**Visit note: sun tracker for a radiation network**

The customer runs about 150 solar radiation stations, repairs them itself, and wants to replace its ageing trackers. With other networks we see 400 a year.

They need a two-axis sun tracker that carries the station's instruments:
- One beam instrument (38 mm tube) stays aimed at the sun.
- Three dome radiometers stay level, with air blown over their domes. Each has two M5 screws 65 mm apart and a 50 mm dome.
- Two of the three must be shaded all day over a 5° cone (within 0.3°), to match the beam instrument's view.

**Performance**
- Balanced payload 20 kg; 5°/s on both axes.
- 23 N m while tracking, 30 N m at peak, against wind and ice.
- Horizon to overhead; at least 540° of azimuth, for polar summers.
- Pointing within 0.1° by calculation, 0.02° when the sun is visible.

**Site**
- Slabs have three M8 threaded sockets on a 580 mm circle, 120° apart, for bolts tightened to 6 kN. Slabs aren't level.
- Nothing may swing beyond 1.0 m from the vertical axis; there are masts.
- Two people carry it in: 55 kg at most, with instruments.
- IP65. Down to -40 °C where there is mains, -20 °C on battery.
- 90-264 V AC or 18-30 V DC, with change-over. At most 121 W from 230 V, heating included. The station feeds the dome ventilation separately at 12 V.
- Network, power and sensor leads come up from the ground.

**Upkeep**
Technicians come twice a year. They don't want to grease anything, and they want to change worn parts on site with hand tools. In a power cut the wind mustn't swing it freely.

**Money**
Works cost €5,000 at most, without the measuring instruments.

**Our side**
We have milling, turning, sheet metal, painting, wiring and a test roof. Our regular suppliers do castings, forgings, extrusions, plastics, rubber, springs, gears, circuit boards and surface treatment.

**Design reasoning**

**What the brief comes down to**

The payload hangs beside the tracker, about 275 mm from the vertical axis. That gives 20 × 9.81 × 0.275 = 54 N m of tilt. Each axis must give 30 N m without grease, and the shade must follow the sun over two domes at once.

**Where the sun, the balls and the domes stand**

1. *Azimuth below, elevation above.* A polar mount would track with one motor, but it needs setting for each latitude, and nothing that turns with it stays level. Here the housing turns on a vertical column and carries the level top plate. A horizontal shaft leaves both sides and carries the beam instrument and two arms.

2. *Balls on a parallelogram.* A shading ring needs resetting through the year and hides much of the sky. Instead a T-bar hangs between the arm tips, and a lower link keeps its slope at 46°. Each ball stands to the T-bar as its dome stands to the elevation axis, so it lies on the dome's line to the sun at every elevation.

3. *700 mm arms and 60 mm balls.* The cone is 2 × atan(30/700) = 4.9°. The full shadow is 60 - 700 × 0.0093 = 53.5 mm wide, 1.7 mm more than the dome on each side; 0.1° of error uses 1.2 mm. With 550 mm arms, a 5° ball is 48 mm and its 43 mm shadow misses the dome's edge. With 800 mm arms, the stem would pass the 1.0 m circle. Two steel weights balance most of the roughly 10 N m of arms and T-bar: 2 × 2.2 kg × 9.81 × 0.207 m = 8.9 N m.

**Thirty newton metres without grease**

4. *Toothed belts.* Worm and strain-wave reducers need lubricant, and two low-backlash units would take a large part of €5,000. One belt stage of 32:1 from a 15-tooth, 3 mm pulley needs a wheel 458 mm across, which would set the size of the whole housing. Two stages fit.

5. *Ratios.* A NEMA 23 stepper gives 1.11 N m at 2.5 A peak.
   - Azimuth: 105/15 × 112/20 = 39.2, so 1.11 × 39.2 × 0.85 = 37 N m.
   - Elevation: a 112-tooth wheel has a radius of 89 mm, but the top plate lies 78 mm above the axis. The output wheel therefore has 56 teeth and the first wheel 180: 180/15 × 56/20 = 33.6. Its motor gets 2.6 A, so 1.11 × 2.6/2.5 × 33.6 × 0.85 = 33.0 N m.
   - At 5°/s the motors turn at only 33 and 28 rpm.

6. *One drive kit for both axes.* Motor, countershaft, bearing sleeve and motor bridge are common, so one set of these spares serves both axes. The first belt pulls up to 161 N. The bridge carries an outboard bearing that takes about 93 N of it and leaves the motor 68 N against its 75 N rating. Each drive slides on two dowels. Screws turned from the door tension the output belt, and shims then fix the gap.

7. *No encoders or brakes.* This serves the price. Steps are counted from an optical edge on each output wheel. A repeat of 0.03 mm is 0.018° at 94 mm radius and 0.025° at 70 mm, under one full step. A four-quadrant sun sensor corrects the rest. Without power, relays short the motor coils, so wind can turn an axis only slowly.

**Bearings, stops and leads**

8. *Azimuth.* Two 45 mm angular-contact bearings stand back to back, 58 mm between centres; the tilt loads each with 54/0.058 = 930 N. Their two spacers are ground together, so the nut only clamps and the matched pair sets the preload. A loose stop ring gives 600° of travel.

9. *Elevation.* A 25 mm stainless shaft runs in two 6205 bearings, one fixed and one on a wave spring. The payload acts 115 mm outside the bearing: 22.7 N m, about 15 MPa. The output belt's 874 N bends it more: 874 × 0.131 × 0.190/0.320 = 68 N m, about 44 MPa before the keyway's notch. Slit taper bushes and a clamp collar grip the hubs without play; keys back them up.

10. *No slip ring.* Mains and network through a slip ring cost money and wear. The housing's sockets face down, and their leads wind through the limited travel. Electronics sit on the rear door, which hinges down. Leads across the hinge hang in loops, clear of the belts.

**Shell and stand**

11. *Sand-cast A356 for housing and tripod.* At 400 a year a die for a 334 mm wide housing is hard to repay, and a welded box has many seams to seal. The housing has 7 mm walls and 3° of draft, with bosses within a drill's reach of the opening. The anchor bolts pass through hollow feet, so their 6 kN doesn't bend the legs.

12. *Moulded ventilator covers.* Three per tracker make 1,200 a year, enough for an injection mould in weatherproof ASA, with 2.5 mm walls and 2° of draft. Their trays are bent from 3 mm sheet.

**Making**

- Sand-cast, then machined: tripod, housing.
- Turned: column, shafts, feet, spacers, caps, side plates, bridges, sensor can, weights, balls.
- Turned and hobbed: belt wheels and countershaft pinions.
- Laser-cut: top plate, cheeks, drive plates, flags, brackets, shims, straps. Cheek edges are then milled.
- Sawn and machined: arms, link, stem, cross bar.
- Bought: motors, belts, bearings, seals, fans, heaters, power supply, computer, instruments.

**Assembly and service**

1. Build both drives on their plates with their first belts.
2. Put the azimuth wheel on the neck, push the column up through it, then fit seal ring, nut and base flange.
3. Lay in the azimuth belt, lower the drive into its loop, draw the drive forward and shim it.
4. Slide in the elevation drive, hang its wheel in the belt, and pass the shaft through. Fit cheeks, caps and side plates, then tension this belt.
5. Hang and wire the door.
6. Set the tracker on the tripod. Add top plate, arms, weights, T-bar and balls.
7. Level by two feet, then bolt down. Only now add the instruments: the payload hangs 275 mm out, and the tipping line between two feet is at 290 × cos 60° = 145 mm.

**Check against the brief**

| Target | Verdict |
|---|---|
| 20 kg balanced | To be tested: the shaft bears about 44 MPa, with the notch still to be worked out, and near overhead the padded clamps hold by friction alone. A strap presses the slimmest tube with about 240 × 0.3/1.5 = 48 N, so at a friction of 0.2 both clamps hold 2 × 2 × 48 × 0.2 = 38 N: enough for the beam instrument's 9 N, but not for 20 kg. Heavier instruments must be screwed to the side plates' M5 holes |
| 23 / 30 N m | Azimuth met by calculation: 37 N m. Elevation not shown: 33.0 N m, less up to 2 N m of imbalance, is 31.0 N m, but those 3% in hand rest on an assumed efficiency, so the torque is to be measured |
| 5°/s | Met by calculation; torque at speed to be tested |
| Horizon to overhead | Met: -15° to 95° |
| 540° azimuth | Met: 600° |
| 0.1° / 0.02° | To be tested |
| 5° shade | Cone met: 4.9°; full cover of the domes, with pointing error and joint play together, to be tested: 0.1° and the arms' own 0.04° use all 1.7 mm, so 62 mm balls (5.1°) may be needed |
| Instrument fixings | Met: 38 mm clamps; M5 at 65 mm |
| Domes level, with air over them | Each tray has three levelling screws; air flow to be tested |
| Leads from the ground | Met for the housing, whose sockets face down; the run of the instruments' own leads is to be tested |
| Slab sockets, uneven slab | Sockets met, sloping slab missed: feet on a 580 mm circle, two adjustable, but the flat discs and 0.5 mm of play round the bolts allow only about 0.5° of slope under a foot; it needs ball-seated discs, spherical washers under the bolt heads and wider bores, sized for the customer's steepest slab |
| 1.0 m circle | Met: 905 mm, at the stem's lower end with arms level |
| 55 kg | Met: 45.5 kg estimated, to be weighed |
| IP65, cold | To be tested; the heater is rated at 230 V, so its heat at 90 V and -40 °C must be worked out |
| Supply and 121 W | Both inputs provided; the 100 W heater leaves 21 W, to be tested; the 24 V supply can give 60 W, so the motors' draw must be added up and, if need be, the heater made smaller |
| No greasing | Met for the dry belts; the parts list must still name seals and lifetime grease for all ball bearings but the bridges' |
| Parts changed on site | Partly missed: see below |
| Wind in a power cut | To be tested |
| €5,000 | Not costed yet, due before release; served by belts, steppers without encoders, shared drive parts and sand castings |

Trade-offs, of which the first two stay open:
- The elevation output belt can be changed only with the shaft drawn out. The azimuth belt comes out through the door. The elevation drive goes in before the shaft; whether it comes out past it, for its first belt, must be checked. Both side plates come off with the shaft, and we set them parallel on a surface plate. Question to the customer: may the shaft be drawn on site to change the elevation belt, if we supply a gauge that sets the plates there?
- Elevation has only 1.0 N m (3%) in hand. The arms' remaining imbalance takes about 1 N m when they are level, and up to 2 N m near 60° of elevation, because the weights hang below the arms. At azimuth's 2.5 A, 31.7 - 2 = 29.7 N m would just miss 30, so this motor's driver is set to 2.6 A peak: 31.7 × 2.6/2.5 - 2 = 31.0 N m. That puts 874 N on belt teeth that bear 900 N, and 68 N on the motor's bearing. The efficiency of 0.85 is assumed; at 0.82 it would be 29.8 N m, so the torque must be measured on the shaft. If it falls short, heavier weights in line with the arms give back up to 2 N m.
- That drive slides at 72° to its line of centres, so 3 mm of shim takes up only about 0.9 mm.
- The heater runs on mains only.
- After a power cut both axes must find home again.

**Next**

1. Ask the customer how steep the worst slab is, and draw the feet for it: the model below still has the flat discs, and release waits for the new ones.
2. Try the elevation driver at 2.6 A and measure the torque on the shaft, also before release.
3. Ask the customer about the belt, also before release: a no would change the elevation axis, and a yes needs the gauge, which the model doesn't have.

design.py (build123d, millimetres) builds the pieces and their assembly, and ends with product, the parts list, where each made piece names the folder of its shop programs. Its other words: bodies: what moves as one, the first standing still; joins: how the copies of a body hold; joints: a tree, each at 0 in the pose drawn; stops: copies that meet at the end of a range; loops: pins that close a linkage; couples: gears, screws, belts and cables; followers: pushed along until they touch; cables: drawn only; order: each copy with the way it comes from, and how far; show: about six seconds of the product at work; pushed: stays until it is moved on; yearly: how many are made in a year; spec: the ratings, loads, sizes and flows of such a product; drives: what moves each axis; tools: tool points with their payload. Part 1 of 5:

FILE: design.py
"""Two-axis sun tracker on its tripod, with shading balls, pyrheliometer, sun sensor and three ventilated radiometers."""

import functools
import math

from build123d import *


# ---- Axes and linkage
ZENITH_Z, ELEVATION = 523, 29  # height of the zenith axis; elevation as drawn
ELEVATION_RANGE, AZIMUTH_RANGE = (-15, 95), 300
ARM, STEM, SLOPE = 700, 274, 46  # sides of the parallelogram, and the slope that the stem keeps
BALL_REACH, BALL_D, SENSOR_PITCH = 293, 60, 255  # a ball stands to the T-bar as its dome to the zenith axis
EDGE_BREAK = 0.4  # on the cut edges that a hand meets

# ---- Tripod
TRIPOD_TURN, LEGS, FOOT_R = 1.5, (60, 180, 300), 290
LEG_TIP, LEG_TIP_HALF, LEG_CROTCH, LEG_WALL, LEG_DRAFT, LEG_ROUND = 308, 21, 62, 10, 1.5, 4
SOLE_Z, TOE_Z, BELLY_Z, BELLY_R, HEEL_R, TOE_BLEND, POST_BLEND = 11, 31, 50, 128, 205, 14, 20
TRIPOD_ROWS = [(8, 257, 180), (31, 229, 140), (65, 185, 98), (97, 139, 73), (114, 109, 61), (130, 74, 47), (140, 50, 38), (149, 33, 32)]  # height, reach along a leg, reach between two
SHELF_R, SHELF_ANGLE, SHELF_TOP, SHELF_RIM = 122, 240, 64, (4, 2)
POST_D, POST_BORE, POST_TOP, FLANGE_D, TRIPOD_TOP = 66, 42, 200, 100, 211
BOLT_R, BOLT_SWING, PILOT_D = 41.5, 12, 22
BOLT_SEAT_D, BOLT_SEAT_STOCK = 70, 2  # the flange's underside is milled from this diameter outward, so that the washers bear on a cut face
FOOT_M, FOOT_PITCH, FOOT_ROOT, RELIEF, FOOT_TOP, COLLAR_D, DISC_D, DISC_T = 16, 1.5, 13.7, 3.15, 56, 28, 58, 4
FOOT_POCKET, FOOT_KEY, FOOT_SPIGOT = (30, 5), (10, 7), 12  # room for a collar to rise, a foot's hexagon socket, and its seat in the disc
ANCHOR_BORE = 8.5  # an M8 ground anchor goes through each hollow foot and clamps it to the ground: its preload bends no toe

# ---- Azimuth axis
BASE_TOP, NECK_Z, NECK_D = 221, 225, 100
AZ_BORE, AZ_OUTER, AZ_WIDTH, AZ_LOW, AZ_HIGH = 45, 75, 16, 233, 291  # bearings 7009 and their lower faces
AZ_SHOULDER, NECK_TOP, NECK_LIP_D = AZ_HIGH + AZ_WIDTH, 316, 66
CAST_GAP = 4  # between a face that is left as cast and what turns past it
COLUMN_FIT, NECK_FIT, SHAFT_FIT = 0.01, 0.02, -0.01  # k5 in the azimuth bearings, H7 round them, h6 in the zenith bearings
SEAL_LAND, COLUMN_BORE, COLUMN_TOP, COLUMN_SCREW_R, WHEEL_SEAT, NUT_M = 50, 20, 378, 17.5, 40, 35
SEAL_RING_D, SEAL_RING_SCREW_R, SEAL_RING_DRAW = 97, 43.5, 0.4  # the ring seats on the bearings, so much short of the neck
NECK_O_RING, CAP_O_RING, CAN_O_RING, ANTENNA_O_RING = (72, 1.5), (64, 2.5), (40, 1.5), (30, 2)  # bore and cord
NECK_GROOVE, CAP_GROOVE, CAN_CHAMFER = (72.6, 228, 2), (64, 158, 3.15), 2.1  # floor, start and width: a fifth of the cord is squeezed
STOP_Z, STOP_T, STOP_BORE, STOP_TAB, STOP_PIN_R, STOP_SCREW_R, STOP_PLAY = 323, 6, 54, 24, 46, 65, 0.6  # lost-motion stop
SPACER_BORE, SPACER_FLANGE, SPACER_SPIGOT = 48.5, 72, 3

# ---- Housing and door
REAR, HALF, FLOOR_Z, DRAFT, WALL, EDGE_R = 113, 166, 300, 3, 7, 10
FRONT_R, FRONT_X, FRONT_Z = 187, 40, 397
LIP, OPENING_HALF, OPENING_Z, OPENING_R = 14, 148, (318, 570), 14
BOSS_R, BOSS_IN, SIDE_Y, CAP_SEAT, CAP_SCREW_R = 51, 148, 167, 68, 43
TURRET_X, TURRET_R, TURRET_Z, TURRET_FLARE, TURRET_LEAN, TURRET_FOOT = -95, 27, 565, 25, 10, 435
ANTENNA_X, ANTENNA_STEP, LEVEL_X, PLAQUE_HALF, PLAQUE_Z, PLAQUE_T = -90, -67, -54, 62, (352, 402), 4
CHIN_RIB = [(-132, 315), (-140, 349)]  # x, z: the ridge that runs from the pivot bar's seat up to the plaque
HINGE_X, HINGE_Z, LUG_Y, LUG_R, DOOR_NOTCH = 118, 284, (97, 138), 9, (50, 4)
HINGE_D, HINGE_L, HINGE_SINK = 6, 40, (11, 3)  # a shoulder screw on each side, and the recess for its head
HINGE_BUSH, HINGE_BOSS, HINGE_PLAY = (8, 10, 12, 1), (16, 1.5), 0.2  # seat and its depth, flange and its thickness, on a lug's milled boss: the flanges keep the door between the cheeks
DOOR_T, DOOR_Z, GASKET_T, GASKET_W, GROOVE_DEPTH = 10, (299, 589), 3, 5, 2
DOOR_SCREWS = [(-158, 307), (0, 306), (158, 307), (160, 444), (158, 581), (0, 582), (-158, 581), (-160, 444)]
LAMPS = [(-15, 338), (15, 338)]
SOCKETS = {"AC": (-29, -120, 20), "DC": (20, -120, 20), "Ethernet": (55, 85, 20), "Sun": (86, 0, 12), "Breather": (60, -70, 12)}  # x, y, thread
GROUND_AT = (104, 20)  # x, y: the screw for the station's earth wire
BAR_SEAT, BAR_SEAT_Z, BAR_SCREWS, BAR_W, BAR_T = (-122, -64), 308, (-112, -80), 20, 12
BOARD_AT, BOARD_SIZE, BOARD_HOLES = (-27, 423), (130, 90), (120, 80)  # on the door: y and z of the middle
COMPUTER_AT, COMPUTER_HOLES, SUPPLY_AT, SUPPLY_HOLES = (12, 522), (58, 46), (-85, 516), (90, 0)
HEATER_AT, HEATER_HOLES, TERMINAL_AT, TERMINAL_HOLES, BOARD_GAP = (58, 402), (0, 66), (-120, 465), (44, 0), 8
EARTH_AT, BOND_AT, STAY_AT, STAY_ANCHOR = (-78, 360), (104, -80, 327), (135, 450), (95, 430)  # y, z; x, y, z of the housing's earth screw; the anchor on the zenith plate: x, z
CATCH_AT, CATCH_D, MAGNET_T, STRIKE_T, CATCH_GAP = (76, 558), 16, 4.5, 2.5, 0.3  # a pot magnet faces a steel disc: it draws the door to its gasket with 15 N, and nothing has to enter anything
PAD_W, PAD_T, PAD_BOSS = 16, 10, (12, 3)  # what is screwed into the housing sits on the milled boss of a rib, within a drill's reach of the opening
FED_PAD_T, PAD_FLOOR = 16, 6.5  # a rib that is thick enough to feed its boss, and what is left of a deep pad behind its threads
ROOF_BEVEL = (2, 8)  # the roof is hollowed over the zenith belt: the rise and the run of the hollow's sides
FEED_RIB_DROP, SEAT_RIB_W = 2, 32  # each deep pad and each side seat is fed from the lip through a low rib, which stays so far behind the opening's edge

# ---- What holds the leads: each that crosses the hinge is gripped on both sides of it, and hangs in a corner, 20 mm from the belts
LEAD_D, SADDLE_HOLES, SADDLE_ROOM = 5, (14, 0), (5, 4.8)  # a saddle squeezes one mains lead
INLET_SADDLE, DOOR_SADDLES = (91, -132, 392), [(-126, 430, 0), (-5, 482, 90), (25, 482, 90)]  # x, y, z on a lug of the wall; y, z and turn on the door
TIE_HIGH, TIE_BORE, TIE_SCREW = 11, 12, 9  # a tie is drawn tight round up to four leads
AZ_TIES, ZEN_TIES, DOOR_TIES = [(24, -117.5, 270), (-28, -72, 180)], [(85, 400, 0), (42, 378, 180), (24, 478, 180)], [(-108, 415, 0), (92, 420, 0)]  # place and turn, on the plates and on the door

# ---- Drives. Depths run from a plate's inner face toward the output wheel.
# Each drive slides on two pins in the front wall. Two screws in each ear, turned from the door, draw it forward to tension the output belt.
# Shims as thick as the gap are then pushed in, and the screws clamp ear, shims and boss solid: 8 kN on 200 mm2 are 40 MPa, and the ear isn't bent.
PLATE_T, AZ_PLATE_Z, ZEN_PLATE_Y = 12, 428, 108
NOSE_X, PAD_X, AZ_PAD_X, EAR_PAD_T, EAR, TAKE_UP = -119, 85, 76, 22, 15, 3
AZ_NOSES, ZEN_NOSES, AZ_EARS, ZEN_EARS, EAR_SCREWS = (-114, -20), (362, 447), (-133,), (333, 555), 12  # y in azimuth, z in zenith; from screw to screw
AZ_COUNTER, AZ_MOTOR = (-71, -91.8), (28.5, -81)  # x, y: for belts of 610 and 399
ZEN_COUNTER, ZEN_MOTOR = (-34, 416.4), (70, 493)  # x, z: for belts of 420 and 600, drawn tight
AT5, AT3, FLANK = (5, 0.61, 1.2, 2.5, 1.5), (3, 0.2, 1.1, 1.5, 0.8), 25  # AT belts and their grooves: pitch, cord height, tooth height, tooth tip, back; the flanks' angle
PINION_TEETH, AZ_TEETH, ZEN_TEETH = 20, 112, 56  # AT5; no belt is bent backward
MOTOR_TEETH, AZ_FIRST_TEETH, ZEN_FIRST_TEETH = 15, 105, 180  # AT3: 39.2 to 1 in azimuth; 33.6 to 1 in zenith, where the roof is near
# With the motor at its limit the zenith belts pull 840 and 155 N, and the teeth in mesh bear 900 and 205; in azimuth, 490 and 155 N against 565 and 255.
OUT_DEPTH, OUT_W, OUT_BELT, FIRST_DEPTH, FIRST_W, FIRST_BELT = 61, 34, 32, -17, 18, 16
SLEEVE_D, SLEEVE_END, SLEEVE_FLANGE, SLEEVE_SCREW_R, PINION_FLANGE_D = 40, 58, 58, 24.5, 35
COUNTER_D, COUNTER_OUTER, COUNTER_WIDTH, FIRST_SEAT, TAIL_WIDTH, FIRST_HUB = 15, 32, 9, 12, 10, 17  # bearings 6002 at the pinion and 6201 at the first wheel
COUNTER_RELIEF, FLANGE_SEAT, FLANGE_BORE = 14.9, 17, 16.95  # the shaft steps down from the pinion, so that nothing is pressed over another's seat
MOTOR_SIDE, MOTOR_LENGTH, MOTOR_HOLES, MOTOR_PILOT, MOTOR_SHAFT, MOTOR_REACH, MOTOR_SLIDE = 56.4, 56, 47.14, 38.1, 6.35, 43, 3  # NEMA 23
# A first belt pulls with up to 155 N, 26 mm from the motor's flange. A bridge on the motor's pilot carries a bearing at 40 mm, which takes 90 N of it:
# the motor keeps 65 N and 0.4 N m, against its rating of 75 N and 1.5 N m. The window is turned toward the first wheel.
BRIDGE_D, BRIDGE_BORE, BRIDGE_FLANGE, BRIDGE_NOSE, BRIDGE_END, BRIDGE_TURN = 44, 28, (75, 2), (24, 4), -42.5, 21  # the flange keeps its screws' heads under the belt's edge
BRIDGE_BEARING, BRIDGE_SHOULDER, BRIDGE_WINDOW = (MOTOR_SHAFT, 15.875, 4.98), (13, 1), (3, 20)  # bearing R4; the window's floor behind the axis, and its width
# Home is the edge of a flag on the output wheel, in a slotted light barrier that is fixed to the housing, so that tensioning leaves it where it is.
# 0.03 mm of repeat and drift are 0.018 degrees in azimuth and 0.025 in zenith, under a motor's full step (0.046 and 0.054), whose phase then fixes the count.
# A flag also tells on which side of home its axis stands: one covers half a turn, the other all elevations under home.
# Past half a turn of azimuth the search, at a third of the current, stalls on the stop and turns round.
AZ_FLAG_R, AZ_FLAG_SCREW_R, AZ_FLAG_TURN, AZ_LAND = (66, 96), 72, 60, (156, 1)  # a flag lies on a land, clear of the belt
ZEN_FLAG_R, ZEN_FLAG_SCREW_R, ZEN_FLAG_SPAN, ZEN_LAND, FLAG_T = (19, 72), 27, (-18, 10), (66, 2), 1
SENSOR_SLOT, SENSOR_JAW, SENSOR_NOSE, SENSOR_BASE, SENSOR_HOLES, SENSOR_GAP = 5, 3.5, 12, 3, 19, 8  # the gap: from a flag's rim to the bracket
BRACKET_T, BRACKET_FEET = 3, [(-34, -29.5), (-34, -41.5)]  # from the sensor: along the flag's rim, and along the axis
AZ_WEB, AZ_RIM_BORE, AZ_HUB = 22, 156, 66

# ---- Zenith axis
JOURNAL_D, JOURNAL_Y, SHAFT_END, DISTANCE_TUBE = 25, 152, 200, (26, 32)
# The hubs grip the shaft without play, and the keys only back them up. An M8 end screw, at 8 kN, draws each side plate on a slit cone, which then holds 70 N m;
# the two plates are set parallel on a surface plate. The cones lock themselves, so they keep their grip in frost. A collar shuts the wheel's slit sleeve, for 75 N m.
CONE_D, CONE_L, CONE_TAPER, CONE_DRAW, CONE_SLIT = 29.2, 12, 10, 1, 2  # the large end; 1 in 10; room to draw the hub on
CONE_PRESS = 0.07  # by which a bush is larger than the hub's cone, so that a side plate reaches its place only when its screw is tight
WHEEL_SLEEVE, WHEEL_COLLAR, COLLAR_SCREW, SHAFT_WASHER = (30, 20, 18), (54, 15), (6, 21), (8.4, 35, 5)  # diameter, length and slits; the seat of the collar's screw
ZEN_OUTER, ZEN_WIDTH, SHIM_T = 52, 15, 1  # bearings 6205
BACKING, BACKING_T, FLOAT = (42, 51.5), 3, 1  # the near bearing lies between a ring and its circlip; the far one floats on a wave spring, so far from its own
CLIP_D, CLIP_T, CLIP_GROOVE = 55, 2, 2.15  # DIN 472 for a 52 mm bore
CHEEK_T, CHEEK_R, CHEEK_TAIL, CHEEK_FOOT, CHEEK_BELLY = 8, 78, 188, (108, 353), (171, 475)
CHEEK_BORE, CHEEK_DOWEL = CAP_SEAT + 0.1, 104  # the cap's spigot and a dowel keep the top plate level within 0.05 degrees
CAP_D, CAP_FLANGE, CAP_NOSE_D, CAP_END = 104, 183, 76, 194  # the step leaves room for a spanner on the clamps' screws
STOP_GROOVE_R, STOP_GROOVE_W, STOP_GROOVE_DEPTH = 33, 7, 9
DISC_Y, SIDE_PLATE_D, SIDE_HUB_D, SIDE_RECESS = (196, 211), 130, 40, (36, 10)
SPARE_HOLES = (19.5, 38)

# ---- Pyrheliometer mount and sun sensor
CLAMP_AT, CLAMP_T, CLAMP_HALF, CLAMP_SCREW_N, STRAP_SCREW_N, STRAP_T = 50, 8, 32, 16.5, 27, 3
# A strap is screwed home on its clamp, and a rubber pad presses the tube into the V: tubes of 37.5 to 38.5 squeeze it 0.3 to 1.5, with 240 N at most and 135 MPa in the strap.
CLAMP_SLOT, STRAP_PAD, STRAP_SQUEEZE = 39, (24, 4), 0.9
CLAMP_DOWEL, CLAMP_DOWEL_N = (4, 12), -25  # a dowel in each clamp aims the tube within 0.03 degrees
TUBE_Y, TUBE_D = 275, 38  # the 38 mm pyrheliometer tube
TRIM_SCREWS, TRIM_GAP = [(220, 24), (248, 23), (241, -23)], 21  # out from the middle, above the arm
SUN_AT, SUN_D, SUN_BORE, SUN_LENGTH, SUN_NOSE, SUN_BEZEL, SUN_FLANGE_T, SUN_SCREW_R = (243, -67), 56, 40, 55, 18, 2.5, 8, 24.5

# ---- Shading assembly
TUBE, TUBE_WALL, ARM_TAIL, ARM_NOSE, ARM_SCREW, PLUG_T = 20, 2, 255, 22, 26, 3
ARM_DOWEL, ARM_DOWEL_AT = (5, 12), 57  # two dowels clock each arm within 0.04 degrees: 0.5 mm at a ball, whose shadow has 1.7 to spare
DOWEL_PLAY, ARM_DOWEL_SLIDE = 0.02, 1  # the front dowel stands in a hole, the rear one in a slot along the arm, so that their distance needn't match
ARM_SLEEVE, DRAIN_D = (10, 20), 3  # a sleeve takes each screw's force to the inner wall; rain leaves at the tail
WEIGHT_D, WEIGHT_L, WEIGHT_DROP, WEIGHT_AT, WEIGHT_SCREW = 60, 100, 38.5, 207, 25
PIVOT_D, BUSH_D, BUSH_FLANGE, PIVOT_PLAY = 8, 10, 1.5, 0.2
LINK_Y, LINK_T, STEM_T, FLAT_W, STEM_LET_IN = 11.7, 5, 8, 20, 3
ROD_D, ROD_Y, ROD_BELOW, ROD_THREAD, ROD_SCREW = 10, 152, 78, 20, 4.5

# ---- Top plate and ventilators
TOP_T, TOP_SCREWS, TOP_SPARES = 5, (10, 95, 175), (236, 290)
TOP_CORNERS = [(333, 372, 30), (200, 434, 230), (76, 402, 45), (68, 222, 70), (-8, 192, 14), (-8, 156, 10), (44, 128, 90), (76, 0, 300)]  # one half, from the rear
COVER_R, COVER_Z, COVER_SHOULDER, COVER_TOP, COVER_CROWN, COVER_EYE, COVER_WALL, COVER_DRAFT = 115, 16, 74, 128, 39, 68, 2.5, 2
TAIL_Y, TAIL_END, TAIL_HEEL, TAIL_RISE = (-114.7, -8), 203, 118, 23.5
TAIL_ROWS = [(-10, 56, 60, 58), (25, 65, 78, 72), (65, 76, 97, 85), (110, 91, 116, 97), (145, 99, 124, 102), (178, 98, 114, 98), (215, 85, 86, 84)]  # x; height outside, on the ridge, inside
TAIL_RIDGE, TAIL_NOTCH, THUMB_ANGLES, THUMB_Z = -68, (70, 57), (11, 169), 54  # the notch in the tail's rim: its width and its top
SEAM, SEAM_STEP = [(-120, 47), (-40, 33), (60, 40), (120, 58), (170, 74), (210, 64)], 0.3  # x, z: the line under which the skirt stands proud
RIB_ANGLE, RIB_AT, RIB_HIGH, RIB_R = -15, 64, 5, (80, 20)  # the rib that runs down the cone to the tail: its radii along and across
TRAY_Z, TRAY_T, TRAY_R, TRAY_BEND_R, TAB_W, TAB_TOP, TAB_RELIEF = 18, 3, 111.8, 3, 14, 61, (104, 3)  # half a millimetre from the cover all round, so that the air leaves by the dome
FLAP_X, FLAP_Y, FLAP_L, FLAP_TAPER, FAN_AT, FAN_HOLES, LEAD_NOTCH = 115, (-111.7, -11), 84.5, 1.8, (46, -49), 50, (25, 6, 7)
APRON_W, APRON_LEG, VENT_SOCKET_UP, VENT_NOTCH = 86, 17, 9, 14  # the flap's upturned end carries the socket
VENT_FOOT_R, VENT_FEET, VENT_FOOT = 88, (45, 165, 285), (14, 11, 17)  # levelling screws: head, its height, and thread
METER_SCREW, METER_Z, METER_TURN, METER_FLANGE = 32.5, 61, 58, 14  # a radiometer's socket faces the tail
HOLD_D, HOLD_L, HOLD_SPRING_D = 6, 40, 9  # two sprung screws press a tray on its feet with 95 N, and leave it free to be levelled

# ---- Sizes that follow
TAN = math.tan(math.radians(DRAFT))
KNUCKLE_HALF = LUG_Y[0] - HINGE_BUSH[3] - HINGE_PLAY
TOP_Z = ZENITH_Z + CHEEK_R
CHEEK_OUT = SIDE_Y + CHEEK_T
ARM_Y = DISC_Y[1] + TUBE / 2
CROSS_HALF = DISC_Y[1] - BUSH_FLANGE - PIVOT_PLAY
STEM_Y = LINK_Y + LINK_T + 1.7
DOME_X = BALL_REACH * math.cos(math.radians(SLOPE))
ROD_SPLAY = math.degrees(math.atan2(SENSOR_PITCH - ROD_Y, BALL_REACH))
ROD_ABOVE = math.hypot(SENSOR_PITCH - ROD_Y, BALL_REACH)
AZ_WHEEL_TOP, WHEEL_Y = AZ_PLATE_Z - OUT_DEPTH, ZEN_PLATE_Y - OUT_DEPTH
AZ_LAND_TOP, STRIKE_X = AZ_WHEEL_TOP + AZ_LAND[1], REAR - MAGNET_T - CATCH_GAP - STRIKE_T
LOW_PIVOT = (-STEM * math.cos(math.radians(SLOPE)), ZENITH_Z - STEM * math.sin(math.radians(SLOPE)))
STOP_MIDDLE = sum(ELEVATION_RANGE) / 2
STOP_FREE = 180 - STOP_TAB - math.degrees(math.asin(4 / STOP_PIN_R))  # the stop ring's turn to either side
PITCH = {3: 0.5, 4: 0.7, 5: 0.8, 6: 1, 8: 1.25, 10: 1.5, 12: 1.75}
CLEAR = {3: 3.4, 4: 4.5, 5: 5.5, 6: 6.6, 8: 9}
KEYS = {12: (4, 4, 2.5, 1.8), 25: (8, 7, 4, 3.3), 40: (12, 8, 5, 3.3)}  # DIN 6885 by shaft: width, height, depth in the shaft and in the hub
PRESS, LIGHT_PRESS = 0.03, 0.02  # by which a seat is smaller than a stop pin, and than a 5 mm pin or a ball bearing (N7)
UP, DOWN, AFT, FORE, FAR, NEAR = (0, 0, 1), (0, 0, -1), (1, 0, 0), (-1, 0, 0), (0, 1, 0), (0, -1, 0)
ON_FLOOR = (Align.CENTER, Align.CENTER, Align.MIN)


# ---- Drawing aids
def place(origin, z=UP, x=None):
    return Location(Plane(origin, x_dir=x, z_dir=z))


def polar(r, angle, *z):
    return (r * math.cos(math.radians(angle)), r * math.sin(math.radians(angle)), *z)


def corners(middle, size):
    return sorted({(middle[0] + i * size[0] / 2, middle[1] + j * size[1] / 2) for i in (-1, 1) for j in (-1, 1)})


def outline(points, plane=Plane.XY):
    """A face through corners (x, y) or (x, y, radius)."""
    ends = []
    for before, here, after in zip(points[-1:] + points[:-1], points, points[1:] + points[:1]):
        p = Vector(*here[:2])
        if len(here) < 3 or not here[2]:
            ends.append((p,))
            continue
        u, v = (Vector(*before[:2]) - p).normalized(), (Vector(*after[:2]) - p).normalized()
        half = math.acos(u.dot(v)) / 2
        leg = here[2] / math.tan(half)
        ends.append((p + u * leg, p + (u + v).normalized() * (here[2] / math.sin(half) - here[2]), p + v * leg))
    edges = []
    for here, after in zip(ends, ends[1:] + ends[:1]):
        if len(here) == 3:
            edges.append(Edge.make_three_point_arc(*here))
        if (here[-1] - after[0]).length > 1e-6:
            edges.append(Edge.make_line(here[-1], after[0]))
    face = Face(Wire(edges))
    return plane * (face if face.normal_at().Z > 0 else -face)


def oblong(x0, x1, y0, y1, r=0, plane=Plane.XY):
    return outline([(x0, y0, r), (x1, y0, r), (x1, y1, r), (x0, y1, r)], plane)


def disc(d, x=0, y=0, plane=Plane.XY):
    return plane * (Pos(x, y) * Face(Wire.make_circle(d / 2)))


def slot(a, b, width, plane=Plane.XY):
    a, b = Vector(*a), Vector(*b)
    u = (b - a).normalized() * (width / 2)
    n = Vector(-u.Y, u.X)
    return plane * Face(Wire([Edge.make_line(a - n, b - n), Edge.make_three_point_arc(b - n, b + u, b + n), Edge.make_line(b + n, a + n), Edge.make_three_point_arc(a + n, a - u, a - n)]))


def arc_slot(r, middle, swing, width, z=0):
    a, b, h = middle - swing, middle + swing, width / 2
    tip = lambda angle, way: Vector(polar(r, angle, z)) + Vector(polar(h, angle + way * 90, 0))
    runs = [(polar(r + h, a, z), polar(r + h, middle, z), polar(r + h, b, z)), (polar(r + h, b, z), tip(b, 1), polar(r - h, b, z)),
            (polar(r - h, b, z), polar(r - h, middle, z), polar(r - h, a, z)), (polar(r - h, a, z), tip(a, -1), polar(r + h, a, z))]
    return Face(Wire([Edge.make_three_point_arc(*run) for run in runs]))


def hexagon(flats, z=0):
    return outline([polar(flats / math.sqrt(3), 60 * k) for k in range(6)], Plane.XY.offset(z))


def steps(start, *rows, edge=0.5, inside=False):
    """The line (radius, z) of a stepped shaft or bore from rows (diameter, z of its end), with a lead-in on each free edge."""
    out, way = [], -1 if inside else 1
    for k, (d, end) in enumerate(rows):
        for z, other, ahead in ((start, k - 1, 1), (end, k + 1, -1)):
            step = way * (d - rows[other][0]) / 2 if 0 <= other < len(rows) else edge * 2
            c = min(edge, step * 0.6) if d else 0
            out += [(d / 2 - way * c, z), (d / 2, z + ahead * c)][::ahead] if c > 0 else [(d / 2, z)]
        start = end
    return out


def section(outside, inside=None):
    """The half section between two such lines, to be revolved about Z."""
    return outline(outside + (inside or [(0, outside[0][1]), (0, outside[-1][1])])[::-1], Plane.XZ)


def groove(floor, start, width):
    """Takes an O-ring's groove out of the round piece being built."""
    revolve(oblong(floor / 2, floor / 2 + 3, start, start + width, plane=Plane.XZ), Axis.Z, mode=Mode.SUBTRACT)


def ring(bore, d, z0, z1, edge=0.3):
    return steps(z0, (d, z1), edge=edge), steps(z0, (bore, z1), edge=edge, inside=True)


def drilled(at, along, d, depth, **more):
    """A hole: depth is that of its full diameter. More: sink (a countersink's diameter), flat (no drill point), through."""
    return dict(at=tuple(at), along=tuple(along), d=d, depth=depth, **more)


def passing(at, along, m, depth, **more):
    return drilled(at, along, CLEAR[m], depth, through=True, **more)


def tapped(at, along, m, depth, through=False, pitch=None):
    pitch = pitch or PITCH[m]
    return drilled(at, along, round(m - pitch + 0.001, 1), depth if through else depth + 3 * pitch, tap=m, tap_depth=depth, pitch=pitch, through=through)


def reamed(at, along, d, depth, through=False, spare=1):
    return drilled(at, along, round(d - 0.2, 1), depth if through else depth + spare, ream=d, ream_depth=depth, through=through)


def drill(holes):
    """Takes the holes out of the piece being built."""
    tools = []
    for h in holes:
        r, wide = h["d"] / 2, h.get("tap", h.get("ream", h["d"])) / 2
        full = h.get("tap_depth", h.get("ream_depth", h["depth"]))
        mouth = [(h["sink"] / 2, -0.01), (h["sink"] / 2, 0), (wide, h["sink"] / 2 - wide)] if "sink" in h else [(wide, -0.01)]
        point = 0 if h.get("flat") or h.get("through") else r / math.tan(math.radians(59))
        rest = [(wide, full), (r, full), (r, h["depth"])] if full < h["depth"] else [(wide, full)]
        tools.append(place(h["at"], h["along"]) * Solid.revolve(outline([(0, -0.01), *mouth, *rest, (0, h["depth"] + point)], Plane.XZ), 360, Axis.Z))
    add(tools, mode=Mode.SUBTRACT)


def keyway(shaft, z):
    """The keyway of a hub, toward +X."""
    width, _, _, deep = KEYS[shaft]
    return oblong(0, shaft / 2 + deep, -width / 2, width / 2, plane=Plane.XY.offset(z))


def keyseat(shaft, z, length):
    """The floor of a shaft's keyseat, facing +X."""
    width, _, deep, _ = KEYS[shaft]
    return slot((0, z - (length - width) / 2), (0, z + (length - width) / 2), width, Plane.YZ.offset(shaft / 2 - deep))


def tip_r(teeth, belt):
    return teeth * belt[0] / math.tau - belt[1]


def tooth_root(belt):
    return belt[3] + 2 * belt[2] * math.tan(math.radians(FLANK))


def toothed(teeth, belt, z):
    """The rim of a belt wheel: the belt's teeth fill the grooves, and bear on their floors."""
    tip, edges = tip_r(teeth, belt), []
    wall = lambda k, side: [polar(r, 360 * (k + (1 + side) / 2) / teeth - side * math.degrees(math.asin(width / 2 / r)), z) for r, width in ((tip - belt[2], belt[3]), (tip, tooth_root(belt)))]
    for k in range(teeth):
        up, down = wall(k, -1), wall(k, 1)[::-1]
        edges += [Edge.make_line(*up), Edge.make_three_point_arc(up[1], polar(tip, 360 * (k + 0.5) / teeth, z), down[0]), Edge.make_line(*down), Edge.make_line(down[1], wall(k + 1, -1)[0])]
    return Wire(edges)


def tie_screw(u, v, turn):
    """Where the screw of a cable tie stands."""
    du, dv = polar(TIE_SCREW, turn - 90)
    return (u + du, v + dv)


def floor_z(x):
    return FLOOR_Z + (REAR - x) * TAN


# ---- Tripod and feet
def lobes(z, along, between):
    mean, swing = (1 / along + 1 / between) / 2, (1 / between - 1 / along) / 2
    points = [polar(1 / (mean - swing * math.cos(math.radians(3 * a))), a + LEGS[0], z) for a in range(0, 360, 10)]
    return Wire([Edge.make_spline([Vector(p) for p in points], periodic=True, parameters=list(range(len(points) + 1)))])


def star(inset, z, tip=LEG_TIP):
    """The plan of the legs at height z."""
    inset += (z - SOLE_Z) * math.tan(math.radians(LEG_DRAFT))
    root = Vector(polar(LEG_CROTCH, 60))
    half = LEG_TIP_HALF + (root.Y - LEG_TIP_HALF) * (LEG_TIP - tip) / (LEG_TIP - root.X) - inset
    one = [(tip - inset, -half, 12), (tip - inset, half, 12), (*polar(LEG_CROTCH - inset * 1.08, 60), 38)]
    return outline([(*tuple(Vector(x, y).rotate(Axis.Z, leg))[:2], r) for leg in LEGS for x, y, r in one], Plane.XY.offset(z))


@functools.cache
def tripod_skin():
    """The legs, shelf and post, filled down to the soles."""
    with BuildPart() as skin:
        add(Solid.make_loft([lobes(*row) for row in TRIPOD_ROWS]))
        extrude(disc(2 * LEG_TIP + 20, plane=Plane.XY.offset(SOLE_Z - 5)), TOE_Z - SOLE_Z + 5)
        fillet([e for e in skin.edges(Select.NEW) if e.center().Z > TOE_Z - 1], TOE_BLEND)
        loft([star(0, SOLE_Z), star(0, 160)], ruled=True, mode=Mode.INTERSECT)
        upper = [e for f in skin.faces() if f.normal_at().Z > 0.3 for e in f.edges()]
        fillet([e for e in upper if upper.count(e) == 1], LEG_ROUND)
        rim = BELLY_Z + 5 + SHELF_RIM[1]
        shelf = outline([(20, SOLE_Z), (SHELF_R + 1, SOLE_Z), (SHELF_R, rim, 1), (SHELF_R - SHELF_RIM[0] + 1, rim, 1), (SHELF_R - SHELF_RIM[0], rim - SHELF_RIM[1]), (55, SHELF_TOP + 2), (20, SHELF_TOP + 2)], Plane.XZ)
        revolve(Rot(0, 0, SHELF_ANGLE - 55) * shelf, Axis.Z, 110)
        under, bevel = POST_TOP - BOLT_SEAT_STOCK, BOLT_SEAT_STOCK + 1  # the cast bevel outlasts the cut
        revolve(section([(POST_D / 2 + 0.5, 100), (POST_D / 2, under, 3), (FLANGE_D / 2 - bevel, under), (FLANGE_D / 2, under + bevel), (FLANGE_D / 2, TRIPOD_TOP)]), Axis.Z)
        fillet([e for e in skin.edges(Select.NEW) if abs(e.center().Z - TRIPOD_ROWS[-1][0]) < 3], POST_BLEND)
    return skin.part


@functools.cache
def tripod_room():
    """All that is hollow under the legs and in the post"""
    with BuildPart() as room:
        add(Pos(0, 0, -LEG_WALL - 2) * Solid.make_loft([lobes(*row) for row in TRIPOD_ROWS]))
        loft([star(LEG_WALL, SOLE_Z - 8, HEEL_R), star(LEG_WALL, 160, HEEL_R)], ruled=True, mode=Mode.INTERSECT)
        revolve(section([(HEEL_R + 16, SOLE_Z - 8.1), (BELLY_R, BELLY_Z)]), Axis.Z)
        revolve(section([(POST_BORE / 2 + 1, BELLY_Z - 5), (POST_BORE / 2 - 1, POST_TOP - 4, 6)]), Axis.Z)
    return room.part


TRIPOD_SLOTS = [arc_slot(BOLT_R, leg, BOLT_SWING, CLEAR[6], TRIPOD_TOP) for leg in LEGS]
TRIPOD_PILOT = (PILOT_D + 0.1, 4)
TRIPOD_POCKETS = [Solid.make_cone(FOOT_POCKET[0] / 2, FOOT_POCKET[0] / 2 - 0.3, FOOT_POCKET[1], Plane(polar(FOOT_R, leg, SOLE_Z))) for leg in LEGS[1:]]
TRIPOD_HOLES = [tapped(polar(FOOT_R, leg, TOE_Z), DOWN, FOOT_M, TOE_Z - SOLE_Z, True, FOOT_PITCH) for leg in LEGS]


def make_tripod():
    with BuildPart() as tripod:
        add(tripod_skin())
        chamfer(tripod.faces().sort_by(Axis.Z)[-1].edges(), EDGE_BREAK)
        add(tripod_room(), mode=Mode.SUBTRACT)
        revolve(oblong(BOLT_SEAT_D / 2, FLANGE_D, POST_TOP - 2 * BOLT_SEAT_STOCK, POST_TOP, plane=Plane.XZ), Axis.Z, mode=Mode.SUBTRACT)
        extrude(TRIPOD_SLOTS, POST_TOP - TRIPOD_TOP - 3, dir=UP, mode=Mode.SUBTRACT)
        extrude(disc(TRIPOD_PILOT[0], plane=Plane.XY.offset(TRIPOD_TOP)), -TRIPOD_PILOT[1], mode=Mode.SUBTRACT)
        add(TRIPOD_POCKETS, mode=Mode.SUBTRACT)
        drill(TRIPOD_HOLES)
    return tripod.part


def foot_line(collar, top):
    line = steps(-1.5, (FOOT_SPIGOT, 0), (COLLAR_D, collar), (FOOT_ROOT, collar + RELIEF))[:-2]
    return line + [(FOOT_ROOT / 2, collar + RELIEF), (FOOT_M / 2, collar + RELIEF), (FOOT_M / 2, top - 1), (FOOT_M / 2 - 1, top)]


LEVELLING_COLLAR, FIXED_COLLAR = 5, SOLE_Z - DISC_T
LEVELLING_FOOT, FIXED_FOOT = foot_line(LEVELLING_COLLAR, FOOT_TOP - DISC_T), foot_line(FIXED_COLLAR, TOE_Z - DISC_T - 1)
FOOT_DISC = [(DISC_D / 2 - 0.5, 0), (DISC_D / 2, 0.5), (DISC_D / 2, DISC_T - 1.5), (DISC_D / 2 - 4, DISC_T)]
FOOT_BORE = drilled((0, 0, FOOT_TOP - DISC_T), DOWN, FOOT_KEY[0], FOOT_KEY[1] + 3)
FOOT_SEAT = drilled((0, 0, DISC_T), DOWN, FOOT_SPIGOT + 0.2, 2, flat=True)


def anchor_hole(line):
    return drilled((0, 0, line[-1][1]), DOWN, ANCHOR_BORE, line[-1][1] - line[0][1], through=True)


def make_levelling_foot():
    with BuildPart() as foot:
        revolve(section(LEVELLING_FOOT), Axis.Z)
        drill([FOOT_BORE, anchor_hole(LEVELLING_FOOT)])
        extrude(hexagon(FOOT_KEY[0] + 0.1, FOOT_TOP - DISC_T), -FOOT_KEY[1], mode=Mode.SUBTRACT)
    return foot.part


def make_fixed_foot():
    with BuildPart() as foot:
        revolve(section(FIXED_FOOT), Axis.Z)
        drill([anchor_hole(FIXED_FOOT)])
    return foot.part


def make_foot_disc():
    with BuildPart() as plate:
        revolve(section(FOOT_DISC), Axis.Z)
        drill([FOOT_SEAT, anchor_hole(FOOT_DISC)])
    return plate.part


# ---- Housing and door
def side_view(inset, rear):
    """The housing seen along Y, so far inside its skin."""
    r, lift = FRONT_R - inset, inset / math.cos(math.radians(DRAFT))
    on_arc = lambda a: Vector(FRONT_X, FRONT_Z) + Vector(polar(r, a))
    chin = 180 - DRAFT + math.degrees(math.asin((FRONT_Z - floor_z(FRONT_X) - lift) * math.cos(math.radians(DRAFT)) / r))
    brow = on_arc(90 + DRAFT)
    top, bottom = Vector(rear, brow.Y + (rear - brow.X) * TAN), Vector(rear, floor_z(rear) + lift)
    edges = [Edge.make_line(bottom, top), Edge.make_line(top, brow), Edge.make_three_point_arc(brow, on_arc(150), on_arc(chin)), Edge.make_line(on_arc(chin), bottom)]
    return Plane.XZ * Face(Wire(edges))


def hull(inset, rear):
    half = lambda x: HALF - inset - (REAR - x) * TAN
    with BuildPart() as body:
        extrude(side_view(inset, rear), HALF + 10, both=True)
        extrude(outline([(-160, -half(-160)), (rear + 5, -half(rear + 5)), (rear + 5, half(rear + 5)), (-160, half(-160))]), 700, mode=Mode.INTERSECT)
        chin = [e for e in body.edges().filter_by(Axis.Y) if e.center().X < 0 and e.center().Z < FRONT_Z]
        fillet(chin, EDGE_R + 2 - inset)
        fillet([e for e in body.edges() if abs(e.center().Y) > 100 and e.center().X < rear - 1], max(EDGE_R - inset, 4))
        if inset:
            fillet(body.faces().sort_by(Axis.X)[-1].edges(), 2.5)
    return body.part


def turret(inset):
    """The prow that carries the antenna and the level; its top rises a little to the rear, for draft"""
    def plan(r, z):
        nose = Vector(TURRET_X, 0) + Vector(polar(r, 90 + TURRET_FLARE))
        back = nose + Vector(polar(90, TURRET_FLARE))
        flip = lambda p: Vector(p.X, -p.Y)
        edges = [Edge.make_three_point_arc(nose, (TURRET_X - r, 0), flip(nose)), Edge.make_line(flip(nose), flip(back)), Edge.make_line(flip(back), back), Edge.make_line(back, nose)]
        return Pos(0, 0, z) * Face(Wire(edges))
    lean = math.tan(math.radians(TURRET_LEAN))
    with BuildPart() as prow:
        loft([plan(TURRET_R - inset + (TURRET_Z - z) * lean, z) for z in (TURRET_FOOT, TURRET_Z + 5)], ruled=True)
        split(bisect_by=Plane((ANTENNA_X, 0, TURRET_Z - inset * 1.4), z_dir=(-0.02, 0, 1)), keep=Keep.BOTTOM)
        fillet(prow.faces().sort_by(Axis.Z)[-1].edges().sort_by(Axis.X)[:3], 3)
    return prow.part


def side_pad(y0, y1, rear):
    """The seat under a cheek, which runs on to the rear face"""
    lean = rear * math.tan(math.radians(1.5))
    edges = [Edge.make_three_point_arc((0, BOSS_R), (-BOSS_R, 0), (0, -BOSS_R)), Edge.make_line((0, -BOSS_R), (rear, -BOSS_R - lean)),
             Edge.make_line((rear, -BOSS_R - lean), (rear, BOSS_R + lean)), Edge.make_line((rear, BOSS_R + lean), (0, BOSS_R))]
    return Solid.extrude(Pos(0, y0, ZENITH_Z) * (Plane.XZ * Face(Wire(edges))), (0, y1 - y0, 0))


BAR_SEAT_FACE = oblong(*BAR_SEAT, -BAR_W / 2 - 3, BAR_W / 2 + 3, 4)
LUG = [(HINGE_X - LUG_R - 3, FLOOR_Z + 3), (HINGE_X - LUG_R, HINGE_Z - LUG_R, 8), (HINGE_X + LUG_R, HINGE_Z - LUG_R, 8), (HINGE_X + LUG_R, HINGE_Z + LUG_R, 6), (REAR, HINGE_Z + LUG_R), (REAR, FLOOR_Z + 3)]


def plaque(inset):
    """The raised field on the front, so far inside its skin: it is hollow behind, so that the wall stays even."""
    with BuildPart() as field:
        loft([oblong(-PLAQUE_HALF - grow + inset, PLAQUE_HALF + grow - inset, PLAQUE_Z[0] - grow + inset, PLAQUE_Z[1] + grow - inset, 4 + grow, Plane.YZ.offset(x + inset))
              for x, grow in ((-153, -1), (-138, 2))], ruled=True)
        extrude(disc(2 * (FRONT_R + PLAQUE_T - inset), FRONT_X, FRONT_Z, Plane.XZ), 100, both=True, mode=Mode.INTERSECT)
    return field.part


@functools.cache
def housing_skin(stock=0):
    """The outside of the casting, with so much stock on the faces that are machined."""
    rear = REAR + stock
    with BuildPart() as skin:
        add(hull(0, rear))
        add(turret(0))
        add(plaque(0))
        fillet(skin.edges(Select.NEW), 2.5)
        for side in (-1, 1):
            add(side_pad(side * (BOSS_IN + 2), side * (SIDE_Y + stock), rear))
            lug = [(rear, *p[1:]) if p[0] == REAR else p for p in LUG]
            inner = Plane.XZ.offset(-side * (LUG_Y[0] + HINGE_BOSS[1]))
            extrude(outline(lug, inner), LUG_Y[1] - LUG_Y[0] - HINGE_BOSS[1], dir=(0, side, 0))
            extrude(disc(HINGE_BOSS[0], HINGE_X, HINGE_Z, inner), HINGE_BOSS[1] + stock, dir=(0, -side, 0))
        extrude(disc(NECK_D, plane=Plane.XY.offset(NECK_Z - stock)), floor_z(0) + 3 - NECK_Z + stock)
        fillet([e for e in skin.edges() if abs(e.length - math.pi * NECK_D) < 2 and abs(e.center().Z - floor_z(0)) < 4], 4)
        extrude(Pos(0, 0, BAR_SEAT_Z - stock) * BAR_SEAT_FACE, 6 + stock)
        loft([outline([(x, -BAR_W / 2, 4), (x + 10, -BAR_W), (x + 10, BAR_W), (x, BAR_W / 2, 4)], Plane.XY.offset(z)) for x, z in CHIN_RIB], ruled=True)
    return skin.part


AZ_MID, ZEN_MID = AZ_PLATE_Z + PLATE_T / 2, ZEN_PLATE_Y + PLATE_T / 2
NOSES = [*[(NOSE_X, y, AZ_MID) for y in AZ_NOSES], *[(NOSE_X, ZEN_MID, z) for z in ZEN_NOSES]]
EARS = [*[place((AZ_PAD_X, y, AZ_MID), AFT, FAR) for y in AZ_EARS], *[place((PAD_X, ZEN_MID, z), AFT, DOWN) for z in ZEN_EARS]]
SENSORS = [place((AZ_FLAG_R[1] + SENSOR_GAP, 0, AZ_LAND_TOP + FLAG_T / 2), AFT, FAR), place((ZEN_FLAG_R[1] + SENSOR_GAP, WHEEL_Y - OUT_W - ZEN_LAND[1] - FLAG_T / 2, ZENITH_Z), AFT, DOWN)]
INLET, BOND, STRIKE = place(INLET_SADDLE, AFT, FAR), place(BOND_AT, AFT), place((STRIKE_X, *CATCH_AT), AFT)
EAR_HOLES = corners((0, 0), (EAR_SCREWS, 0))


def pad(frame, points, m, wall, deep=PAD_T):
    """Tapped holes that face the door, the depth of their rib, and the way to the wall on which it stands."""
    places = [(frame * Pos(*p)).position for p in points]
    return [tapped(at, FORE, m, deep - PAD_FLOOR) if deep > PAD_T else tapped(at, FORE, m, deep, True) for at in places], deep, Vector(wall)


PADS = [*[pad(at, EAR_HOLES, 5, wall, EAR_PAD_T) for at, wall in zip(EARS, (NEAR, DOWN, UP))], pad(SENSORS[0], BRACKET_FEET, 4, DOWN), pad(SENSORS[1], BRACKET_FEET, 4, UP, FED_PAD_T),
        pad(INLET, corners((0, 0), SADDLE_HOLES), 3, NEAR, FED_PAD_T), pad(BOND, [(0, 0)], 4, DOWN), pad(STRIKE, [(0, 0)], 3, UP, FED_PAD_T)]


def belt_room():
    """What the zenith belt needs round its wheel, clear of the cast roof"""
    r, near, (rise, run) = tip_r(ZEN_TEETH, AT5) + AT5[4] + CAST_GAP, WHEEL_Y - OUT_W, ROOF_BEVEL
    with BuildPart() as room:
        revolve(section([(r - rise, near - run), (r, near), (r, WHEEL_Y), (r - rise, WHEEL_Y + run)]), Axis.Z)
    return place((0, 0, ZENITH_Z), FAR, DOWN) * room.part

@functools.cache
def housing_room(stock=0):
    """The inside up to the rear face, with so much stock on the bosses"""
    with BuildPart() as room:
        add(hull(WALL, REAR - LIP))
        add(turret(WALL))
        add(plaque(WALL))
        add(belt_room())
        extrude(oblong(-OPENING_HALF, OPENING_HALF, *OPENING_Z, OPENING_R, Plane.YZ.offset(REAR - LIP - 1)), LIP + 6)
        extrude(disc(NECK_D - 8, plane=Plane.XY.offset(NECK_TOP)), -20, mode=Mode.SUBTRACT)
        extrude(oblong(-140, STOP_SCREW_R + 9, -9, 9, 0, Plane.XY.offset(STOP_Z - CAST_GAP)), -20, mode=Mode.SUBTRACT)  # a rib that backs the stop screw
        extrude(oblong(-140, BAR_SCREWS[1] + 6, -7, 7, 0, Plane.XY.offset(STOP_Z + 3)), -10, mode=Mode.SUBTRACT)  # and keeps the pivot bar's holes blind
        for side in (-1, 1):
            extrude(disc(2 * BOSS_R - 2, 0, ZENITH_Z, Plane.XZ.offset(side * BOSS_IN)), side * 20, mode=Mode.SUBTRACT)
        extrude(disc(SPACER_FLANGE + 2 * CAST_GAP, plane=Plane.XY.offset(NECK_TOP)), 5)
        way_in = Solid.extrude(oblong(-OPENING_HALF - FEED_RIB_DROP, OPENING_HALF + FEED_RIB_DROP, OPENING_Z[0] - FEED_RIB_DROP, OPENING_Z[1] + FEED_RIB_DROP, plane=Plane.YZ), (REAR, 0, 0))
        add(Solid.extrude(oblong(-HALF, HALF, ZENITH_Z, ZENITH_Z + SEAT_RIB_W, plane=Plane.YZ), (REAR, 0, 0)) - way_in, mode=Mode.SUBTRACT)
        for holes, deep, wall in PADS:
            ends, (wide, high), h = [Vector(hole["at"]) for hole in holes], PAD_BOSS, PAD_W / 2
            _, ys, zs = zip(*ends, *(at + wall * 30 for at in ends))
            on_rib, spots = Plane.YZ.offset(ends[0].X - high), [(at.Y, at.Z) for at in ends]
            rib = oblong(min(ys) - h, max(ys) + h, min(zs) - h, max(zs) + h, h - 1, on_rib)
            extrude(rib, high - deep, mode=Mode.SUBTRACT)
            if deep > PAD_T:
                add(Solid.extrude(rib, (REAR - on_rib.origin.X, 0, 0)) - way_in, mode=Mode.SUBTRACT)
            extrude(slot(*spots, wide, on_rib) if len(spots) > 1 else disc(wide, *spots[0], on_rib), high + stock, dir=AFT, mode=Mode.SUBTRACT)
        extrude([disc(PAD_W, y, z, Plane.YZ.offset(x)) for x, y, z in NOSES], -25, mode=Mode.SUBTRACT)
        extrude(disc(NECK_LIP_D, plane=Plane.XY.offset(NECK_TOP + 5)), NECK_Z - NECK_TOP - 10)
    return room.part


def cap_screws(side):
    return [(x, side * SIDE_Y, ZENITH_Z + z) for x, z in (polar(CAP_SCREW_R, 45 - STOP_MIDDLE + 90 * k) for k in range(4))]


def socket_z(name):
    """The spot face of a socket in the sloping floor."""
    x, _, m = SOCKETS[name]
    return round(floor_z(x - m) + 0.5, 1)


GROUND_Z = round(floor_z(GROUND_AT[0] - 5) + 0.3, 1)
SEAL_RING_SCREWS = [polar(SEAL_RING_SCREW_R, 30 + 60 * k) for k in range(6)]
ANTENNA_Z, LEVEL_Z, STOP_SCREW_Z = TURRET_Z - 2, TURRET_Z - 2, round(floor_z(STOP_SCREW_R - 8) + 0.5, 1)
HOUSING_HOLES = {
    "rear": [tapped((REAR, y, z), FORE, 4, 9.5) for y, z in DOOR_SCREWS],
    "pads": [hole for holes, _, _ in PADS for hole in holes],
    "noses": [drilled(at, FORE, 6.1, 13) for at in NOSES],
    "bottom": [*[tapped((x, y, NECK_Z), UP, 3, 8) for x, y in SEAL_RING_SCREWS], *[tapped((x, 0, BAR_SEAT_Z), UP, 5, 11) for x in BAR_SCREWS],
               *[drilled((x, y, socket_z(name) - 4), UP, round(1.6 * m), 4, flat=True) for name, (x, y, m) in SOCKETS.items()],
               *[tapped((x, y, socket_z(name)), UP, m, WALL + 0.5, True, 1.5 if m > 12 else 1) for name, (x, y, m) in SOCKETS.items()],
               drilled((*GROUND_AT, GROUND_Z - 2), UP, 10, 2, flat=True), tapped((*GROUND_AT, GROUND_Z), UP, 4, 9),
               drilled((STOP_SCREW_R, 0, STOP_SCREW_Z - 4), UP, 15, 4, flat=True), tapped((STOP_SCREW_R, 0, STOP_SCREW_Z), UP, 8, STOP_Z - CAST_GAP - STOP_SCREW_Z, True)],
    "top": [tapped((ANTENNA_X, 0, ANTENNA_Z), DOWN, 12, 10, True, 1), drilled((LEVEL_X, 0, LEVEL_Z + 5), DOWN, 14, 5, flat=True)],
    **{name: [*[tapped(at, (0, -side, 0), 5, 11) for at in cap_screws(side)], reamed((CHEEK_DOWEL, side * SIDE_Y, ZENITH_Z), (0, -side, 0), 5 - LIGHT_PRESS, 8.5),
              drilled((HINGE_X, side * LUG_Y[1], HINGE_Z), (0, -side, 0), *HINGE_SINK, flat=True),
              reamed((HINGE_X, side * (LUG_Y[1] - HINGE_SINK[1]), HINGE_Z), (0, -side, 0), HINGE_BUSH[0], LUG_Y[1] - HINGE_SINK[1] - LUG_Y[0], True)]
       for name, side in (("near", -1), ("far", 1))},
}


def make_housing():
    with BuildPart() as housing:
        add(housing_skin())
        chamfer([e for z in (NECK_Z, BAR_SEAT_Z) for e in housing.faces().filter_by(Axis.Z).filter_by_position(Axis.Z, z - 0.1, z + 0.1).edges()], EDGE_BREAK)
        add(housing_room(), mode=Mode.SUBTRACT)
        revolve(section(steps(NECK_Z, (AZ_OUTER + NECK_FIT, AZ_SHOULDER), edge=1, inside=True)[:2] + [((AZ_OUTER + NECK_FIT) / 2, AZ_SHOULDER)]), Axis.Z, mode=Mode.SUBTRACT)
        extrude(oblong(-150, ANTENNA_STEP, -60, 60, plane=Plane.XY.offset(ANTENNA_Z)), 10, mode=Mode.SUBTRACT)  # the antenna's seat is open on three sides, so that rain runs off
        for side in (-1, 1):
            drill([drilled((0, side * SIDE_Y, ZENITH_Z), (0, -side, 0), CAP_SEAT, SIDE_Y - BOSS_IN + 1, through=True, sink=CAP_SEAT + 1)])
        for holes in HOUSING_HOLES.values():
            drill(holes)
    return housing.part


def gasket_band(grow, z):
    """The gasket's face round the opening, so much wider on each side."""
    edge = lambda out: oblong(-OPENING_HALF - out, OPENING_HALF + out, OPENING_Z[0] - out, OPENING_Z[1] + out, OPENING_R + out, Plane.XY.offset(z)).outer_wire()
    return Face(edge(1.5 + GASKET_W + grow), [edge(1.5 - grow)])


# The door lies on its inner face: X across, Y up.
KNUCKLE_Z = HINGE_Z - DOOR_T / 2
DOOR_HALF = [(DOOR_NOTCH[0] / 2 - 3, KNUCKLE_Z + DOOR_NOTCH[1], 5), (DOOR_NOTCH[0] / 2 + 3, KNUCKLE_Z, 5), (KNUCKLE_HALF, KNUCKLE_Z), (KNUCKLE_HALF, DOOR_Z[0], 4.5), (HALF, DOOR_Z[0], EDGE_R), (HALF, DOOR_Z[1], EDGE_R)]
DOOR_OUTLINE = outline(DOOR_HALF + [(-p[0], *p[1:]) for p in DOOR_HALF[::-1]])
DOOR_POSTS = corners(BOARD_AT, BOARD_HOLES) + corners(COMPUTER_AT, COMPUTER_HOLES)
DOOR_FIXINGS = (corners(SUPPLY_AT, SUPPLY_HOLES) + corners(HEATER_AT, HEATER_HOLES) + corners(TERMINAL_AT, TERMINAL_HOLES) + [tie_screw(*tie) for tie in DOOR_TIES]
                + [p for y, z, turn in DOOR_SADDLES for p in corners((y, z), SADDLE_HOLES[::-1] if turn else SADDLE_HOLES)])
DOOR_HOLES = {
    "inside": [*[tapped((y, z, 0), UP, 3, 6) for y, z in DOOR_POSTS + DOOR_FIXINGS], tapped((*CATCH_AT, 0), UP, 3, 6.3), *[tapped((y, z, 0), UP, 4, 5.8) for y, z in (EARTH_AT, STAY_AT)],
               *[drilled((y, z, 0), UP, 5.1, DOOR_T, through=True) for y, z in LAMPS], *[passing((y, z, 0), UP, 4, DOOR_T) for y, z in DOOR_SCREWS]],
    "outside": [drilled((y, z, DOOR_T), DOWN, 8, 4, flat=True, sink=8.5) for y, z in DOOR_SCREWS],
    "hinge": [tapped((side * KNUCKLE_HALF, HINGE_Z, HINGE_X - REAR), (-side, 0, 0), 5, 11) for side in (-1, 1)],
}
DOOR_EDGE, DOOR_GROOVE = 1.5, gasket_band(0.75, 0)


def make_door():
    with BuildPart() as door:
        extrude(DOOR_OUTLINE, DOOR_T)
        chamfer(door.faces().sort_by(Axis.Z)[-1].edges(), DOOR_EDGE)
        chamfer(door.faces().sort_by(Axis.Z)[0].edges(), EDGE_BREAK)
        extrude(DOOR_GROOVE, GROOVE_DEPTH, dir=UP, mode=Mode.SUBTRACT)
        for holes in DOOR_HOLES.values():
            drill(holes)
    return door.part


def make_door_gasket():
    with BuildPart() as gasket:
        extrude(gasket_band(0, 0), GASKET_T, dir=UP)
    return gasket.part


def bend_section(start, z, t, r, angle, back, leg):
    """A sheet seen from its edge, in XZ: flat for back, then bent up at start, then straight for leg."""
    at = lambda radius, a: Vector(start, z + t + r) + Vector(polar(radius, a - 90))
    on = Vector(polar(leg, angle))
    chain = [at(r + t, angle), at(r + t, angle) + on, at(r, angle) + on, at(r, angle)], [at(r, 0), (start - back, z + t), (start - back, z), at(r + t, 0)]
    edges = [Edge.make_three_point_arc(*(at(radius, a) for a in (0, angle / 2, angle))) for radius in (r, r + t)]
    return Plane.XZ * Face(Wire(edges + [Edge.make_line(p, q) for run in chain for p, q in zip(run, run[1:])]))


def past_bend(start, z, t, r, angle, leg):
    """The frame on the outer face of such a sheet, so far along its leg."""
    return Pos(start, 0, z + t + r) * Rot(0, -angle, 0) * Pos(leg, 0, -t - r)


# ---- Cheeks and top plate. A cheek is drawn about the zenith axis: X to the rear, Y up.
def cheek_face(stock=0):
    """stock: what the laser leaves for the mill, on the outline and in the bore."""
    foot, belly, tail = Vector(CHEEK_FOOT) - Vector(0, ZENITH_Z), Vector(CHEEK_BELLY) - Vector(0, ZENITH_Z), Vector(CHEEK_TAIL, CHEEK_R)
    leave = math.degrees(math.atan2(foot.Y, foot.X) - math.acos(CHEEK_R / foot.length))
    edges = [Edge.make_three_point_arc((0, CHEEK_R), (-CHEEK_R, 0), polar(CHEEK_R, leave)), Edge.make_line(polar(CHEEK_R, leave), foot),
             Edge.make_three_point_arc(foot, belly, tail), Edge.make_line(tail, (0, CHEEK_R))]
    bolts = [disc(CLEAR[5] + 0.5, x, z - ZENITH_Z) for x, _, z in cap_screws(1)]
    return Face(Wire(edges).offset_2d(stock) if stock else Wire(edges), [f.outer_wire() for f in [disc(CHEEK_BORE - 2 * stock), *bolts]])


CHEEK_HOLES = [tapped((x, CHEEK_R, CHEEK_T / 2), NEAR, 4, 13) for x in TOP_SCREWS]
CHEEK_DOWEL_HOLE = reamed((CHEEK_DOWEL, 0, CHEEK_T), DOWN, 5.02, CHEEK_T, True)
